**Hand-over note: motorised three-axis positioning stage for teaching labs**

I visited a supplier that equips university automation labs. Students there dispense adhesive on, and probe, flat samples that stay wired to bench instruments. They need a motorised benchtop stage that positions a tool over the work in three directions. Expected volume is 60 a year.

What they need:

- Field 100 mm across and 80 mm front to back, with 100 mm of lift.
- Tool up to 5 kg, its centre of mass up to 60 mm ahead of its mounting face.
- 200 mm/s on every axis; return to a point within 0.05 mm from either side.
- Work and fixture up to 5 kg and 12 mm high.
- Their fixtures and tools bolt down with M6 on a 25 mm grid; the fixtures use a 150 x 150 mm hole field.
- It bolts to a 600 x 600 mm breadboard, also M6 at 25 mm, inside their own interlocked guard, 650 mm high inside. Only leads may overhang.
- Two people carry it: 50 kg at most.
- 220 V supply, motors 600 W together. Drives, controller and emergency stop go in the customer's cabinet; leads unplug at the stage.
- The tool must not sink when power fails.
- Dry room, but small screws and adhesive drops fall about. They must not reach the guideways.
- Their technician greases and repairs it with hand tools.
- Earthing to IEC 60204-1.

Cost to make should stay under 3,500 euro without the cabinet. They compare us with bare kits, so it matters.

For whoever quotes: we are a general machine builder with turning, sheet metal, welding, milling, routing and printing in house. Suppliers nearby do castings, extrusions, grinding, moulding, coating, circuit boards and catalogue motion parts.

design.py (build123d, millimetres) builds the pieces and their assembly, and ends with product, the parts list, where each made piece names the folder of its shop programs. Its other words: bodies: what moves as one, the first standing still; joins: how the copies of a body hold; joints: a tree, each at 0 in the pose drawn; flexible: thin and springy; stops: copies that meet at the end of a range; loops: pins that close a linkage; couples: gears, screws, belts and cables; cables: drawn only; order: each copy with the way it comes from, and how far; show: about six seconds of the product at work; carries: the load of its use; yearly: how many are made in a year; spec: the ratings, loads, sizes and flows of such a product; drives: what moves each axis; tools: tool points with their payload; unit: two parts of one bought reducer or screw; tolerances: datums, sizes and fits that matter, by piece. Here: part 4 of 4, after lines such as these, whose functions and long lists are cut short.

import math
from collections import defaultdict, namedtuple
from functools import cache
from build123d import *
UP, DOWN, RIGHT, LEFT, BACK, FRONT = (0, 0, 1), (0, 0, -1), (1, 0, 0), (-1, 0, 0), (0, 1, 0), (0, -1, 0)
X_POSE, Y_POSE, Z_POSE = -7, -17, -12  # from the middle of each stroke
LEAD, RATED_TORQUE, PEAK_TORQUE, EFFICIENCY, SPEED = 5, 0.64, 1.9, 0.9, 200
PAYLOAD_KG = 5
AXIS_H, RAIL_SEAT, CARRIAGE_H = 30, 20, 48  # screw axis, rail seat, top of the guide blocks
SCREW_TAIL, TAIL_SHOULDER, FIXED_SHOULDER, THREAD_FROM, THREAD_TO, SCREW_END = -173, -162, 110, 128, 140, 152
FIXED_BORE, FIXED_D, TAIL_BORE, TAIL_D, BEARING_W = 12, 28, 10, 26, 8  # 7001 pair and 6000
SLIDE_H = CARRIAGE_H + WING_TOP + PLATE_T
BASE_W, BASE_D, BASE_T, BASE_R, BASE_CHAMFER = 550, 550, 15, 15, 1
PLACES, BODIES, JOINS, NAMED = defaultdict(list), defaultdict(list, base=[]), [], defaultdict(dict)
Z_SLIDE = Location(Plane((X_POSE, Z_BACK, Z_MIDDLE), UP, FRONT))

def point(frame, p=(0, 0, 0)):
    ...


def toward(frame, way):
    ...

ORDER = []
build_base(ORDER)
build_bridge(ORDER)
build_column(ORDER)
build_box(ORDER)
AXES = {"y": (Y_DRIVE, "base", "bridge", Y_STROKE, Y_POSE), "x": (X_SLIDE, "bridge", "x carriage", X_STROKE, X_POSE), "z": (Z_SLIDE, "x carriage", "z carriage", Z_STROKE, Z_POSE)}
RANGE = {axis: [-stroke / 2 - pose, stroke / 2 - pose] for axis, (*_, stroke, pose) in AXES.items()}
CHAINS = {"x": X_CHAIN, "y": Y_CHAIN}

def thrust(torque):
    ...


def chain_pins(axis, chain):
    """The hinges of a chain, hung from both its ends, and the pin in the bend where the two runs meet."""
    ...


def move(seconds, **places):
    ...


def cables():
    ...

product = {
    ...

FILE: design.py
    "joints": [
        *[{"name": axis, "type": "slide", "on": fixed, "moves": carriage, "at": point(slide, (pose, 0, AXIS_H)), "axis": toward(slide, RIGHT), "range": RANGE[axis]}
          for axis, (slide, fixed, carriage, _, pose) in AXES.items()],
        *[{"name": axis + " screw", "type": "hinge", "on": fixed, "moves": axis + " screw", "at": point(slide, (FIXED_SHOULDER + BEARING_W, 0, AXIS_H)), "axis": toward(slide, RIGHT)}
          for axis, (slide, fixed, *_) in AXES.items()],
        *[joint for axis, chain in CHAINS.items() for joint in chain_pins(axis, chain)[0]]],
    "loops": [chain_pins(axis, chain)[1] for axis, chain in CHAINS.items()],
    # The slots in the side walls are open, and the bridge's feet sweep past them: the stage needs the guard of the rig that it works in.
    "stops": [{"joint": axis, "at": end, "between": [NAMED[axis]["carriage"], buffer_copy]} for axis in AXES for end, buffer_copy in zip(RANGE[axis], NAMED[axis]["buffers"])],
    "couples": [{"follows": axis + " screw", "drive": axis, "ratio": -360 / LEAD, "between": [NAMED[axis]["shaft"], NAMED[axis]["nut"]], "unit": True} for axis in AXES],
    "drives": [{"joint": axis, "by": NAMED[axis]["motor"], "rated": thrust(RATED_TORQUE), "peak": thrust(PEAK_TORQUE), "speed": SPEED, "brake": axis == "z"} for axis in AXES],
    "tools": [{"on": "Tool plate-1", "at": point(Z_SLIDE, (Z_POSE, 0, SLIDE_H)), "payload_kg": PAYLOAD_KG}],
    # The cabinet is left out. It holds a 10 A breaker, three 200 W servo drives, the controller, a 24 V 2.5 A supply, the brake
    # relay and the two-channel emergency stop, which takes the drives' torque off and drops the brake relay.
    # Rail             source                 volts, amps              way
    # motor phases     drives X, Y, Z         220 V, 1.5 A, 4.5 peak   9 mm screened cable, 13 x 0.5 mm2, lower left inlet; U, V, W and its own earth to each motor's
    #                                                                  socket in the box, and on by a 6 mm lead to its power plug. No other circuit shares this cable
    # encoders         drives X, Y, Z         5 V, 0.15 A each         7 mm screened cable, upper inlet; four cores to each socket, a screened 5 mm lead to each encoder plug
    # sensors          24 V supply            24 V, 0.35 A             7 mm cable, lower right inlet, board J1 (0.5 A fuse); J2 Y, J3 Z, J4 X, five cores each to the axis'
    #                                                                  socket; two limits (dark = stop) to each drive's inputs, home to the controller
    # Z brake          brake relay            24 V, 0.36 A             the sensors' cable, board J1 to J5, a 4.5 mm pair of its own to the Z power plug's brake contacts
    # The Y leads plug into the box's left end, the X leads pass the lower chain, the Z leads both chains; those in a chain are of
    # high-flex cable, and each can be changed alone. Each motor's earth has its own core and contact, and bonds the link that the
    # motor is bolted to. A fourth earths box and base plate at a screw of its own, the lid is bonded from another, and the stud
    # on the rear panel takes a second protective conductor from the cabinet, for the drives' leakage current.
    "cables": cables(),
    # On each axis the rail beside the datum pins is pushed against its ledge; the other is set parallel to it within 0.02 by a dial gauge, clear of any ledge.
    # Screws without a patch go in with medium thread locker, except at the earth and through plastic. Each carriage is pushed across until
    # its two datum pins lie against the blocks, and screwed down; its nut housing's screws, which face the same way, are tightened after that.
    "order": ORDER,
    "show": [move(0.7, z=60), move(0.7, x=-60, y=-50), move(0.8, z=-60), move(0.4, z=0), move(0.8, x=60), move(0.4, z=-60), move(0.4, z=0),
             move(0.7, y=50), move(0.4, z=-60), move(0.9, x=X_POSE, y=Y_POSE, z=Z_POSE)],
    "carries": [{"on": ["Tool plate-1"], "newtons": PAYLOAD_KG * 10}],
    "spec": {"size": [BASE_W, BASE_D, 572], "grams": 45000, "volts": 220, "watts": 600},
}
